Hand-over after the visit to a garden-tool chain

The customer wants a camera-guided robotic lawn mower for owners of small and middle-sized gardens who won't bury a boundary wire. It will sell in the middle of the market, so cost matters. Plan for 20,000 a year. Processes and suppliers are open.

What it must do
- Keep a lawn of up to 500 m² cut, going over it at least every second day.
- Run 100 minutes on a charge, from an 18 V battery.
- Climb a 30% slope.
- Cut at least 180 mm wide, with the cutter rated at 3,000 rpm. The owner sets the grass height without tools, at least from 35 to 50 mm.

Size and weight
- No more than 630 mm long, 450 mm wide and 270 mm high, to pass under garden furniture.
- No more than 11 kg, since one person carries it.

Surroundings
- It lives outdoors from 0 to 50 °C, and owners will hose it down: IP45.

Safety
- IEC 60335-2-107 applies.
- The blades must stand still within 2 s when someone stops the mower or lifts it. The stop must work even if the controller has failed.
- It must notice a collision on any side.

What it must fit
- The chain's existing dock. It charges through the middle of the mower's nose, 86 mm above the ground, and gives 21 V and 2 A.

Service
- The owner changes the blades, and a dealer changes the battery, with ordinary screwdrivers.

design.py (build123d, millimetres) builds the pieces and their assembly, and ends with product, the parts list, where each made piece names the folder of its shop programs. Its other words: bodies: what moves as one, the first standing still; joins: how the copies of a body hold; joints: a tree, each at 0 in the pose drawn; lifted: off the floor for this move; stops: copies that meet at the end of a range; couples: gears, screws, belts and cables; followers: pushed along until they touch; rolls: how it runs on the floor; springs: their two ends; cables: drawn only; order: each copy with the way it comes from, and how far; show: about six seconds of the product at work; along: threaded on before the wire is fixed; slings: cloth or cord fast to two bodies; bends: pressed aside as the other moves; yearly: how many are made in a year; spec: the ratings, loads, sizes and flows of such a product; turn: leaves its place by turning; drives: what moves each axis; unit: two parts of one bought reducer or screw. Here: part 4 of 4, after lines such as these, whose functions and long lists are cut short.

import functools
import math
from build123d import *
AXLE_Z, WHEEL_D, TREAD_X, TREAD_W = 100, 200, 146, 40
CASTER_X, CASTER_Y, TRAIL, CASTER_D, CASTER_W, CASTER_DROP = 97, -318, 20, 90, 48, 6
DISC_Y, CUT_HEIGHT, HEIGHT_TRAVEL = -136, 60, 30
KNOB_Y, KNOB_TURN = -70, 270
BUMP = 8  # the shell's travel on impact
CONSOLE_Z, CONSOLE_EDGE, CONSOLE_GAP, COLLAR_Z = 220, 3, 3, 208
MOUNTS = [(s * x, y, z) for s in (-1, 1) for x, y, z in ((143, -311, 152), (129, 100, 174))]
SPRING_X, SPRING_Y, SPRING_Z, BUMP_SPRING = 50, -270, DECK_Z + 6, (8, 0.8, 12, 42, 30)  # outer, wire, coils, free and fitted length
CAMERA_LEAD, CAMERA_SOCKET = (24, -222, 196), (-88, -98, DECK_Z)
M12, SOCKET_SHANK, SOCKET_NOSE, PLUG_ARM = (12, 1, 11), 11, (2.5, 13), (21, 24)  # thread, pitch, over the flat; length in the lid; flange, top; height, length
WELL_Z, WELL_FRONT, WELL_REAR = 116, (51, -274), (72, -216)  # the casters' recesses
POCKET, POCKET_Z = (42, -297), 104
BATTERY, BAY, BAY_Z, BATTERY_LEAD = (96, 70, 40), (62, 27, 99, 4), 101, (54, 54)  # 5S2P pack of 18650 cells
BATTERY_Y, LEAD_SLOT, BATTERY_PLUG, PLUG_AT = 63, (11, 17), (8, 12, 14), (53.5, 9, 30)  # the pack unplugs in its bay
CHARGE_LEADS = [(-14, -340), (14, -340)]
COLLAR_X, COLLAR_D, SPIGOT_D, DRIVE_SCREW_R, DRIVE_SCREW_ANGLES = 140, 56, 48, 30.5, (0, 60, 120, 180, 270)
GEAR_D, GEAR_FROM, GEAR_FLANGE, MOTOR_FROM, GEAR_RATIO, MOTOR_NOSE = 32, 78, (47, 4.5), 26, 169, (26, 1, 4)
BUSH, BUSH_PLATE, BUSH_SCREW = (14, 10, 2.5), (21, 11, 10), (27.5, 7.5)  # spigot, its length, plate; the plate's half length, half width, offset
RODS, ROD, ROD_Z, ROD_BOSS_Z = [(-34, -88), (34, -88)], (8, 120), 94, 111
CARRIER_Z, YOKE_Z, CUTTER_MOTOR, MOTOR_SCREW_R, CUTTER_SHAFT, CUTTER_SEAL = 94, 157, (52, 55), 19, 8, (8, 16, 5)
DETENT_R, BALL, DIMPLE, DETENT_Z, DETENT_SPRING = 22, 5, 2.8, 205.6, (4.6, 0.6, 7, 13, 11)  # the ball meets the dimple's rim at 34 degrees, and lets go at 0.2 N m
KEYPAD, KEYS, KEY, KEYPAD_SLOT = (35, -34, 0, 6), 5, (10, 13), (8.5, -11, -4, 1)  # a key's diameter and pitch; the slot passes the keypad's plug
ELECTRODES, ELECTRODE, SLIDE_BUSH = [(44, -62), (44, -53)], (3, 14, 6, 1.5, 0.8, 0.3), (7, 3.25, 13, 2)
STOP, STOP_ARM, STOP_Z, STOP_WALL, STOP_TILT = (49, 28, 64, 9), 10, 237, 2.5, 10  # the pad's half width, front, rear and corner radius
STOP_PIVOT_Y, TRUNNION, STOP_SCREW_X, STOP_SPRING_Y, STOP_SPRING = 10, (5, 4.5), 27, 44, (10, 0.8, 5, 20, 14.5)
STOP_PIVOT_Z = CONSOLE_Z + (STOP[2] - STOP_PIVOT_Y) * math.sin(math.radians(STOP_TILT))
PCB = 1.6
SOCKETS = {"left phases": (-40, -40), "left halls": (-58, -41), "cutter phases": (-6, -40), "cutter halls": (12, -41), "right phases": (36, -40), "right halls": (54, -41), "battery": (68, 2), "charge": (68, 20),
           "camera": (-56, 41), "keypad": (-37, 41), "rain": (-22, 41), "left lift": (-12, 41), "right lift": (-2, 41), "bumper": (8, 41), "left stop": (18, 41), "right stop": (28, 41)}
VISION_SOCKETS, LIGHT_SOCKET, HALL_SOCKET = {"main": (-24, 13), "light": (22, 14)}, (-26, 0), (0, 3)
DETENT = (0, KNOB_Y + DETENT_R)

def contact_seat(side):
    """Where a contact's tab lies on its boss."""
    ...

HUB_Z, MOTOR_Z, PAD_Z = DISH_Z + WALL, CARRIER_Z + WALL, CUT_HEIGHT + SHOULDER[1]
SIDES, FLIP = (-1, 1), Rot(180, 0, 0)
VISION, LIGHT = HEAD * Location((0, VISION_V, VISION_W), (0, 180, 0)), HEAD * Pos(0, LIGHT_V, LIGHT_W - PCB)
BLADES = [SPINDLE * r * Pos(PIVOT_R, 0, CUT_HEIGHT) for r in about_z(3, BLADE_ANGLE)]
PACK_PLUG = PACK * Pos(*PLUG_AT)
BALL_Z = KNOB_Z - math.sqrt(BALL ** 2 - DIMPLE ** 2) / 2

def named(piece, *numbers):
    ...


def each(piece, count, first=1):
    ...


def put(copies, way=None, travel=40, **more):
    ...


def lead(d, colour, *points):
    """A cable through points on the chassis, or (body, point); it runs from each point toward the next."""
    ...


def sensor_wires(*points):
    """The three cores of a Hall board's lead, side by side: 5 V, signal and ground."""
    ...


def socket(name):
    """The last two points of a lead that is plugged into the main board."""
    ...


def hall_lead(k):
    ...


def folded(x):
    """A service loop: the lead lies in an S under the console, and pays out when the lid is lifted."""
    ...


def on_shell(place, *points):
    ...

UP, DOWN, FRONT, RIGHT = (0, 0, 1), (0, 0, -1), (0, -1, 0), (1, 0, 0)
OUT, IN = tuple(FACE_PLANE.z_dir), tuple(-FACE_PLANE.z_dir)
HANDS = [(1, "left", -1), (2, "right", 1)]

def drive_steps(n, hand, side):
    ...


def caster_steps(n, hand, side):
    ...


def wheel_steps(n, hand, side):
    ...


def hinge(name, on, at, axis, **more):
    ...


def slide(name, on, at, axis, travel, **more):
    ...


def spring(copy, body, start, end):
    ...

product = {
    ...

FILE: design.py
    "joins": [
        *([copy, "Tub-1", "press"] for copy in each("Vent plug", 2)),
        *([f"Wheel bearing {part} ring-{k}", f"{seat}-{(k + 1) // 2}", "press"] for k in (1, 2, 3, 4) for part, seat in (("outer", "Wheel housing"), ("inner", "Wheel shaft"))),
        # The casters' seats stay as moulded: collar and retainer keep both bearings on their shoulders. The halves are welded ultrasonically.
        *([f"Caster bearing outer ring-{k}", f"Caster wheel half-{k}", "press"] for k in (1, 2, 3, 4)), *([f"Caster wheel half-{k}", f"Caster wheel half-{k + 1}", "weld"] for k in (1, 3)),
        # A caster's wheel sits between a collar, which lies against a cross pin, and a retainer that is pushed home on the bearing.
        *([f"{piece}-{n}", f"Caster stem-{n}", how] for n in (1, 2) for piece, how in (("Axle retainer", "clamp"), ("Magnet cap", "press"))), *([f"Stem pin-{k}", f"Caster stem-{(k + 1) // 2}", "press"] for k in (1, 2, 3, 4)),
        *([f"{a}-{n}", f"{b}-{n}", how] for n in (1, 2) for a, b, how in (("Wheel shaft seal", "Wheel housing", "press"), ("Wheel", "Wheel hub", "overmould"), ("Tyre", "Wheel", "overmould"), ("Lift magnet", "Magnet cap", "press"),
                                                                         ("Rod retainer", "Guide rod", "clamp"), ("Gearbox sun", "Drive motor rotor", "press"))),
        *([copy, "Cutter flange-1", "press"] for copy in each("Guide rod", 2)), *([copy, "Lid-1", "glue"] for copy in each("Rain electrode", 2)), *([copy, "Camera face-1", "glue"] for copy in each("Grille mesh", 2)), *([copy, "Top shell-1", "glue"] for copy in each("Drain mesh", 2)),
        *([copy, "Stop button-1", "glue"] for copy in each("Stop magnet", 2)),
        *([copy, "Cutting disc-1", "press"] for copy in each("Blade insert", 3)), ["Battery plug-1", "Battery-1", "press"],
        *([f"{a}-1", f"{b}-1", how] for a, b, how in (
            ("Cutter shaft seal", "Motor carrier", "press"), ("Bellows", "Motor carrier", "press"), ("Bellows tie", "Bellows", "clamp"), ("Keypad", "Lid", "glue"), ("Battery pad", "Battery hatch", "glue"),
            ("Hood seal", "Top shell", "glue"), ("Bumper magnet", "Top shell", "glue"), ("Left trim", "Front skirt", "glue"), ("Right trim", "Front skirt", "glue"), ("Rear trim", "Rear skirt", "glue"),
            ("Camera face", "Camera hood", "glue"), ("Camera bezel", "Camera face", "glue"), ("Camera window", "Camera bezel", "glue"), ("Light lens", "Camera face", "glue"),
            ("Camera module", "Vision board", "solder"), ("Vision processor", "Vision board", "solder"), ("Heat sink", "Vision processor", "glue"))),
    ],
    "joints": [
        *(hinge(f"{hand} {part}", "chassis", (side * x, 0, AXLE_Z), RIGHT) for _, hand, side in HANDS for part, x in (("wheel", COLLAR_X), ("rotor", GEAR_FROM - 20))),
        *({**hinge(f"{hand} caster", "chassis", (side * CASTER_X, CASTER_Y, WELL_Z + BUSH[1] / 2), UP), "type": "turn-slide", "range": {"slide": [-CASTER_DROP, 0], "turn": [-180, 180]}, "lifted": True} for _, hand, side in HANDS),
        *(hinge(f"{hand} caster wheel", f"{hand} caster", (side * CASTER_X, CASTER_Y + TRAIL, CASTER_D / 2), RIGHT) for _, hand, side in HANDS),
        hinge("knob", "chassis", (0, KNOB_Y, CONSOLE_Z), UP, range=[0, KNOB_TURN], holds_by=["Detent ball-1", "Height knob-1"]),
        slide("detent", "chassis", (*DETENT, BALL_Z), UP, [-0.6, 0]),
        slide("cutting height", "chassis", (*RODS[0], YOKE_Z), UP, [-HEIGHT_TRAVEL, 0]),
        hinge("disc", "cutting height", (0, DISC_Y, MOTOR_Z), UP),
        *(hinge(f"blade {n + 1}", "disc", place.position, UP, holds_by="load") for n, place in enumerate(BLADES)),
        # The shell gives way to the rear. What the tail or a flank meets stalls the wheels at their current limit and jolts the inertial sensor, and the controller stops them.
        {**slide("bumper", "chassis", MOUNTS[0], (0, 1, 0), [0, BUMP]), "moves": "shell"},
        hinge("stop button", "chassis", (STOP[0] - STOP_ARM - 1.5, STOP_PIVOT_Y, STOP_PIVOT_Z), RIGHT, range=[-STOP_TILT, 0]),
    ],
    "stops": [*({"joint": "knob", "at": at, "between": ["Height knob-1", "Lid-1"]} for at in (0, KNOB_TURN)), *({"joint": "bumper", "at": at, "between": ["Slide bush-1", "Lid-1"]} for at in (0, BUMP)),
              *({"joint": "stop button", "at": at, "between": ["Stop button-1", "Lid-1"]} for at in (0, -STOP_TILT)),
              *({"joint": f"{hand} caster.slide", "at": at, "between": pair} for n, hand, _ in HANDS for at, pair in ((0, [f"Magnet cap-{n}", "Tub-1"]), (-CASTER_DROP, [f"Stem pin-{2 * n - 1}", f"Caster bush-{n}"])))],
    "couples": [{"follows": f"{hand} rotor", "drive": f"{hand} wheel", "ratio": GEAR_RATIO, "between": [f"Gearbox sun-{n}", f"Gearbox output-{n}"], "unit": True} for n, hand, _ in HANDS],
    "followers": [{"joint": "cutting height", "between": ["Motor carrier-1", "Height cam-1"], "toward": -1}, {"joint": "detent", "between": ["Detent ball-1", "Height knob-1"], "toward": 1}],
    "drives": [*({"joint": f"{hand} wheel", "by": [f"Drive motor stator-{n}", f"Drive motor rotor-{n}"], "rated": 3, "peak": 4.5, "speed": 192} for n, hand, _ in HANDS),
               {"joint": "disc", "by": ["Cutter motor stator-1", "Cutter motor rotor-1"], "rated": 0.16, "peak": 0.3, "speed": 18000}],
    "rolls": {"along": list(FRONT), "wheels": [[f"{hand} wheel", f"Tyre-{n}"] for n, hand, _ in HANDS] + [[f"{hand} caster wheel", *each("Caster wheel half", 2, 2 * n - 1)] for n, hand, _ in HANDS]},
    "springs": [spring("Stop spring-1", "stop button", (0, STOP_SPRING_Y, CONSOLE_Z), (0, STOP_SPRING_Y, CONSOLE_Z + STOP_SPRING[4])), spring("Detent spring-1", "detent", (*DETENT, DETENT_Z), (*DETENT, DETENT_Z + DETENT_SPRING[4])),
                *(spring(f"Bumper spring-{n}", "shell", *((side * SPRING_X, y, SPRING_Z) for y in (SPRING_Y + BUMP_SPRING[4], SPRING_Y))) for n, _, side in HANDS)],
    "bends": [[copy, "Top shell-1"] for copy in each("Bumper buffer", 2)],
    "slings": [["Bellows-1", "chassis", "cutting height"]],
    # Supply rails:
    #   VBAT 18 V (15 to 21), 6 A with all motors at their rating, held to 7 A in all by the controller's shunt: the pack, through its plug (plus, thermistor, minus) and fuse F1 on the main board.
    #     The dock's 21 V 2 A comes from the nose contacts through fuse F2, a blocking diode and the charging switch.
    #   5 V 1.5 A: step-down converter on the main board, fed through two diodes from the pack or the dock, so that the dock starts the controller and charges a pack that has cut off.
    #     It supplies the motors' Hall sensors, the Hall boards, the buzzer and the camera head (light board 0.1 A).
    #   3.3 V: a regulator on the main board for controller, stop latch, radio and inertial sensor; a converter on the vision board for processor and camera.
    # Loads and inputs:
    #   Left and right drive motor, 1 A rated: drivers U4 and U5, which chop at 1.5 A (4.5 N m at the wheel), by a phase lead and a Hall lead each. Their windings brake them: the drivers short these, and Q10 to Q15 do while the drivers sleep.
    #     A spring-applied brake then holds each. Q16 feeds both to keep them open, 1.5 W each, by two more cores in the Hall leads.
    #   Cutter motor, 3.5 A rated: driver U6, which chops at 6.6 A, by a phase lead and a Hall lead with a slack loop. The controller brakes the disc in about 0.6 s.
    #     Mowing, the motor loses up to 4.3 W and runs 30 K warm, 2 K of it from the drive brakes' heat. The Hall lead also carries its thermistor: the controller slows the mower from 85 C, and stops at 100 C.
    #   Stop button: two Hall boards, one under each arm. Either one clears a latch that puts the three drivers to sleep and shorts all three motors and turns Q16 off, which stops the disc within 1 s and holds the mower on a slope.
    #     The controller has no part in this, and only the start key sets the latch again. A lost magnet, a dead sensor or a broken core reads as pressed.
    #   Lift sensors: when both read lifted, a gate on the main board clears the same latch, again without the controller.
    #   Lift sensors, bumper sensor, keypad and rain electrodes: controller inputs, one lead each (three cores to a Hall board). Camera head: one lead with 5 V and a serial link, parted at the socket on the lid.
    #   The leads to the lid have service loops for 150 mm of lift, and the pack's for its bay, so that lid and pack come away before they are unplugged.
    "cables": [
        *(lead(d, colour, *(Vector(p) + Vector(0, 3.5 * k, 0) for p in (
            (PACK_PLUG * Pos(0, 0, -BATTERY_PLUG[2] / 2)).position, (54, 72, 77), (55 + 2.5 * k, 62, 68), (55, 52, 77), (55, 53, 91), (*BATTERY_LEAD, 103), (65, 57, 114), (80, 61, 116), (90, 65, 130), (80, 67, 145), *socket("battery"))))
          for k, d, colour in ((-1, 2.4, "black"), (0, 1.2, "white"), (1, 2.4, "red"))),
        *(lead(d, colour, (side * 17, y, AXLE_Z + GEAR_D / 2 - 0.5), (side * 17, y, 125), (side * 20, y + 3, 141), (SOCKETS[f"{hand} {kind}"][0] - side * 8, 17, 148), *socket(f"{hand} {kind}"))
          for _, hand, side in HANDS for kind, d, colour, y in (("phases", 3.5, "yellow", -5), ("halls", 3, "grey", 4))),
        *(lead(d, colour, ("cutting height", (side * 8, DISC_Y, MOTOR_Z + CUTTER_MOTOR[1])), ("cutting height", (side * 8, DISC_Y, 167)), (side * 22, DISC_Y, 180), (side * 36, DISC_Y, 168), (side * 42, DISC_Y, 150), (side * 60, -122, 132), (side * 60, -70, 132),
               (side * 24, -25, 150), (SOCKETS[f"cutter {kind}"][0], 14, 150), *socket(f"cutter {kind}")) for kind, d, colour, side in (("phases", 4, "yellow", -1), ("halls", 3, "grey", 1))),
        *(lead(2.5, "red" if side < 0 else "black", contact_seat(side) + Vector(0, -3, 1), (side * 15, -338, 97), (*CHARGE_LEADS[side > 0], POCKET_Z), (*CHARGE_LEADS[side > 0], POCKET_Z + 7), (14 + 8 * side, -322, 122), (36 + 2 * side, -228, 108), (80 + 2 * side, -195, 102), (95 + 2 * side, -160, 97),
               (94 + 2 * side, -65, 98), (96 + 2 * side, -20, 131), (98 + 2 * side, 60, 138), (80, 85 + side, 147), *socket("charge")) for side in SIDES),
        *(wire for n, hand, side in HANDS
          for wire in sensor_wires(*hall_lead(n - 1), (side * 100, -220, 140), (side * 100, -60, 140), (side * 104, 60, 148), (side * 70, 100, 152), (SOCKETS[f"{hand} lift"][0] + side * 9, 106, 148), *socket(f"{hand} lift"))),
        *sensor_wires(*hall_lead(2), (40, -235, 148), (80, -180, 148), (82, 0, 152), (40, 78, 146), (SOCKETS["bumper"][0] + 3, 98, 146), *socket("bumper")),
        *(wire for n, hand, side in HANDS for wire in sensor_wires(*hall_lead(n + 2), (side * 19, -16, 207), *folded(side * 20), (SOCKETS[f"{hand} stop"][0], 102, 151), *socket(f"{hand} stop"))),
        lead(1, "white", *((0, sum(KEYPAD_SLOT[1:3]) / 2, z) for z in (CONSOLE_Z, CONSOLE_Z - 8)), *folded(-6), (SOCKETS["keypad"][0] + 6, 102, 148), *socket("keypad")),
        *(lead(1.5, "blue", (x, y, CONSOLE_Z - ELECTRODE[1]), (x, y, 199 + 2 * k), (30, -38 + 2 * k, 193 + 2 * k), (9 + 2 * k, -14, 200), *folded(6 + 2 * k), (SOCKETS["rain"][0] + 5 + 2 * k, 102, 150), *socket("rain"))
          for k, (x, y) in enumerate(ELECTRODES)),
        lead(5, "black", *on_shell(VISION, (*VISION_SOCKETS["main"], PCB + 5), (*VISION_SOCKETS["main"], PCB + 25)), *(("shell", p) for p in ((0, -280, 216), (-36, -245, 216), (-28, -196, 218), (2, -176, 219), (24, -198, 220))),
             *on_shell(Pos(*CAMERA_LEAD), (0, 0, 4), (0, 0, -6)), (2, -218, 171), (-50, -216, 171), (-82, -194, 181), *((Pos(*CAMERA_SOCKET) * Pos(0, -y, PLUG_ARM[0])).position for y in (PLUG_ARM[1] + 25, PLUG_ARM[1]))),
        lead(4, "black", *(Vector(CAMERA_SOCKET) - Vector(0, 0, z) for z in (SOCKET_SHANK, SOCKET_SHANK + 7)), (-90, -116, 130), (-93, -150, 130), (-95, -164, 116),
             (-96, -150, 102), (-96, -70, 102), (-95, -20, 133), (-92, 70, 140), (-72, 101, 150), *socket("camera")),
        *(lead(1.3, colour, *on_shell(LIGHT * Pos(u, 0), (*LIGHT_SOCKET, -3), (*LIGHT_SOCKET, -22)), *on_shell(VISION * Pos(-u, 0), (VISION_SOCKETS["light"][0] + 2, 21, 15), (*VISION_SOCKETS["light"], 13), (*VISION_SOCKETS["light"], PCB + 3)))
          for colour, u in (("red", 1), ("black", -1))),
    ],
    "order": [
        put("Tub"), put(each("Vent plug", 2), DOWN), put(each("Grommet", 2), DOWN),
        *(step for hand in HANDS for step in drive_steps(*hand)),
        # The cutter's seal goes on after the motor, over a sleeve that keeps its lip off the shaft's flat.
        {"group": "cutter", "steps": [
            put("Motor carrier"), put(["Cutter motor stator-1", "Cutter motor rotor-1"], UP, 110), put(each("Sealing washer", 4), DOWN), put(each("Motor screw", 4), DOWN), put("Cutter shaft seal", DOWN), put("Disc hub", DOWN), put("Hub set screw", RIGHT)]},
        {"group": "height unit", "steps": [
            put("Cutter flange"), put(each("Guide rod", 2), UP), put("Height cam", UP), put("@cutter", UP, 150), put(each("Rod retainer", 2), UP, 50), put("Bellows", DOWN, 60), put("Bellows tie", in_place="tied"),
            put("Knob shaft", UP), put("Knob shaft clip", (-1, 0, 0), 20)]},
        put("Flange seal", DOWN), put("@height unit", DOWN, 190), put(each("Flange screw", 4), DOWN),
        *(step for hand in HANDS for step in caster_steps(*hand)),
        {"group": "charging socket", "steps": [put("Charging block"), put(each("Charging contact", 2), UP), put(each("Contact screw", 2), UP)]},
        put("@charging socket", DOWN, 60), put(each("Block screw", 4), DOWN), put("Main board", UP), put(each("Board screw", 4), UP), put("Rim seal", UP),
        {"group": "stop button", "steps": [put("Stop button"), put(each("Stop magnet", 2), DOWN)]},
        {"group": "lid", "steps": [
            put("Lid"), put("Camera socket", UP), put("Socket nut", DOWN), put(each("Hall board", 5), DOWN, 90), put(each("Sensor screw", 10), DOWN, 90), put(each("Rain electrode", 2), UP), put("Keypad", UP), put("Stop spring", UP), put("@stop button", UP),
            put("Button clamp", UP), put(each("Button screw", 2), UP)]},
        put("@lid", UP, 110), put(each("Lid screw", 12), DOWN),
        put("Knob O-ring", UP), put("Detent spring", UP), put("Detent ball", UP), put("Height knob", UP), put("Knob screw", UP),
        {"group": "battery", "steps": [put("Battery"), put("Battery plug", DOWN)]}, put("@battery", DOWN, 60), put("Hatch seal", DOWN),
        {"group": "hatch", "steps": [put("Battery hatch"), put("Battery pad", UP)]}, put("@hatch", DOWN), put(each("Hatch screw", 4), DOWN),
        {"group": "vision unit", "steps": [put("Vision board"), put("Camera module", OUT), put("Vision processor", IN), put("Heat sink", IN)]},
        {"group": "camera", "steps": [
            put("Camera face"), put(each("Grille mesh", 2), IN), put("Light lens", OUT), put("Camera bezel", OUT), put("Camera window", IN), put("Light board", IN), put(each("Light screw", 2), IN), put("@vision unit", IN), put(each("Vision screw", 4), IN)]},
        {"group": "hood", "steps": [put("Camera hood"), put("@camera", OUT, 60)]},
        {"group": "front skirt", "steps": [put("Front skirt"), put(["Left trim-1", "Right trim-1"], UP), put("Nose panel", FRONT), put(each("Nose screw", 4), DOWN)]},
        {"group": "rear skirt", "steps": [put("Rear skirt"), put("Rear trim", UP)]},
        {"group": "shell", "steps": [put("Top shell"), put("Bumper magnet", DOWN), put(each("Drain mesh", 2), DOWN), put("Shell grommet", UP), put("Hood seal", UP), put("@hood", UP, 80), put(each("Hood screw", 4), DOWN), put("@front skirt", DOWN, 110), put("@rear skirt", DOWN, 110), put(each("Skirt screw", 10), DOWN, 150)]},
        *({"group": f"{hand} spring", "steps": [put(named("Bumper spring", n)), put(named("Bumper buffer", n), (0, 1, 0))]} for n, hand, _ in HANDS), *(put(f"@{hand} spring", UP) for _, hand, _ in HANDS),
        put("@shell", UP, 210), put(each("Slide bush", 4), DOWN), put(each("Mount screw", 4), DOWN), put("Camera plug", path=[[0, 0, 12], [-54, 0, 0], [0, 0, -170]]),
        *(step for hand in HANDS for step in wheel_steps(*hand)),
        {"group": "disc", "steps": [put("Cutting disc"), put(each("Blade insert", 3), DOWN), put(each("Blade", 3), DOWN), put(each("Blade screw", 3), DOWN)]}, put("@disc", DOWN), put(each("Disc screw", 3), DOWN),
    ],
    "show": [{"move": {"knob": 180}, "seconds": 1.2}, {"light": True, "move": {"disc": 1440, "roll": 450}, "seconds": 2, "steady": True}, {"move": {"bumper": BUMP, "disc": 1620}, "seconds": 0.3},
             {"move": {"bumper": 0, "disc": 2520, "roll": 200, "left caster.turn": 180, "right caster.turn": 180}, "seconds": 1.5}, {"move": {"stop button": -STOP_TILT, "disc": 2700}, "seconds": 0.5}, {"move": {"stop button": 0}, "seconds": 0.4}],
    "spec": {"size": [398, 566, 242], "grams": 9500, "volts": 18, "watts": 50, "run_hours": 1.67, "ip": 45, "use": "outdoor", "celsius": [0, 50], "rpm": 3000},
}
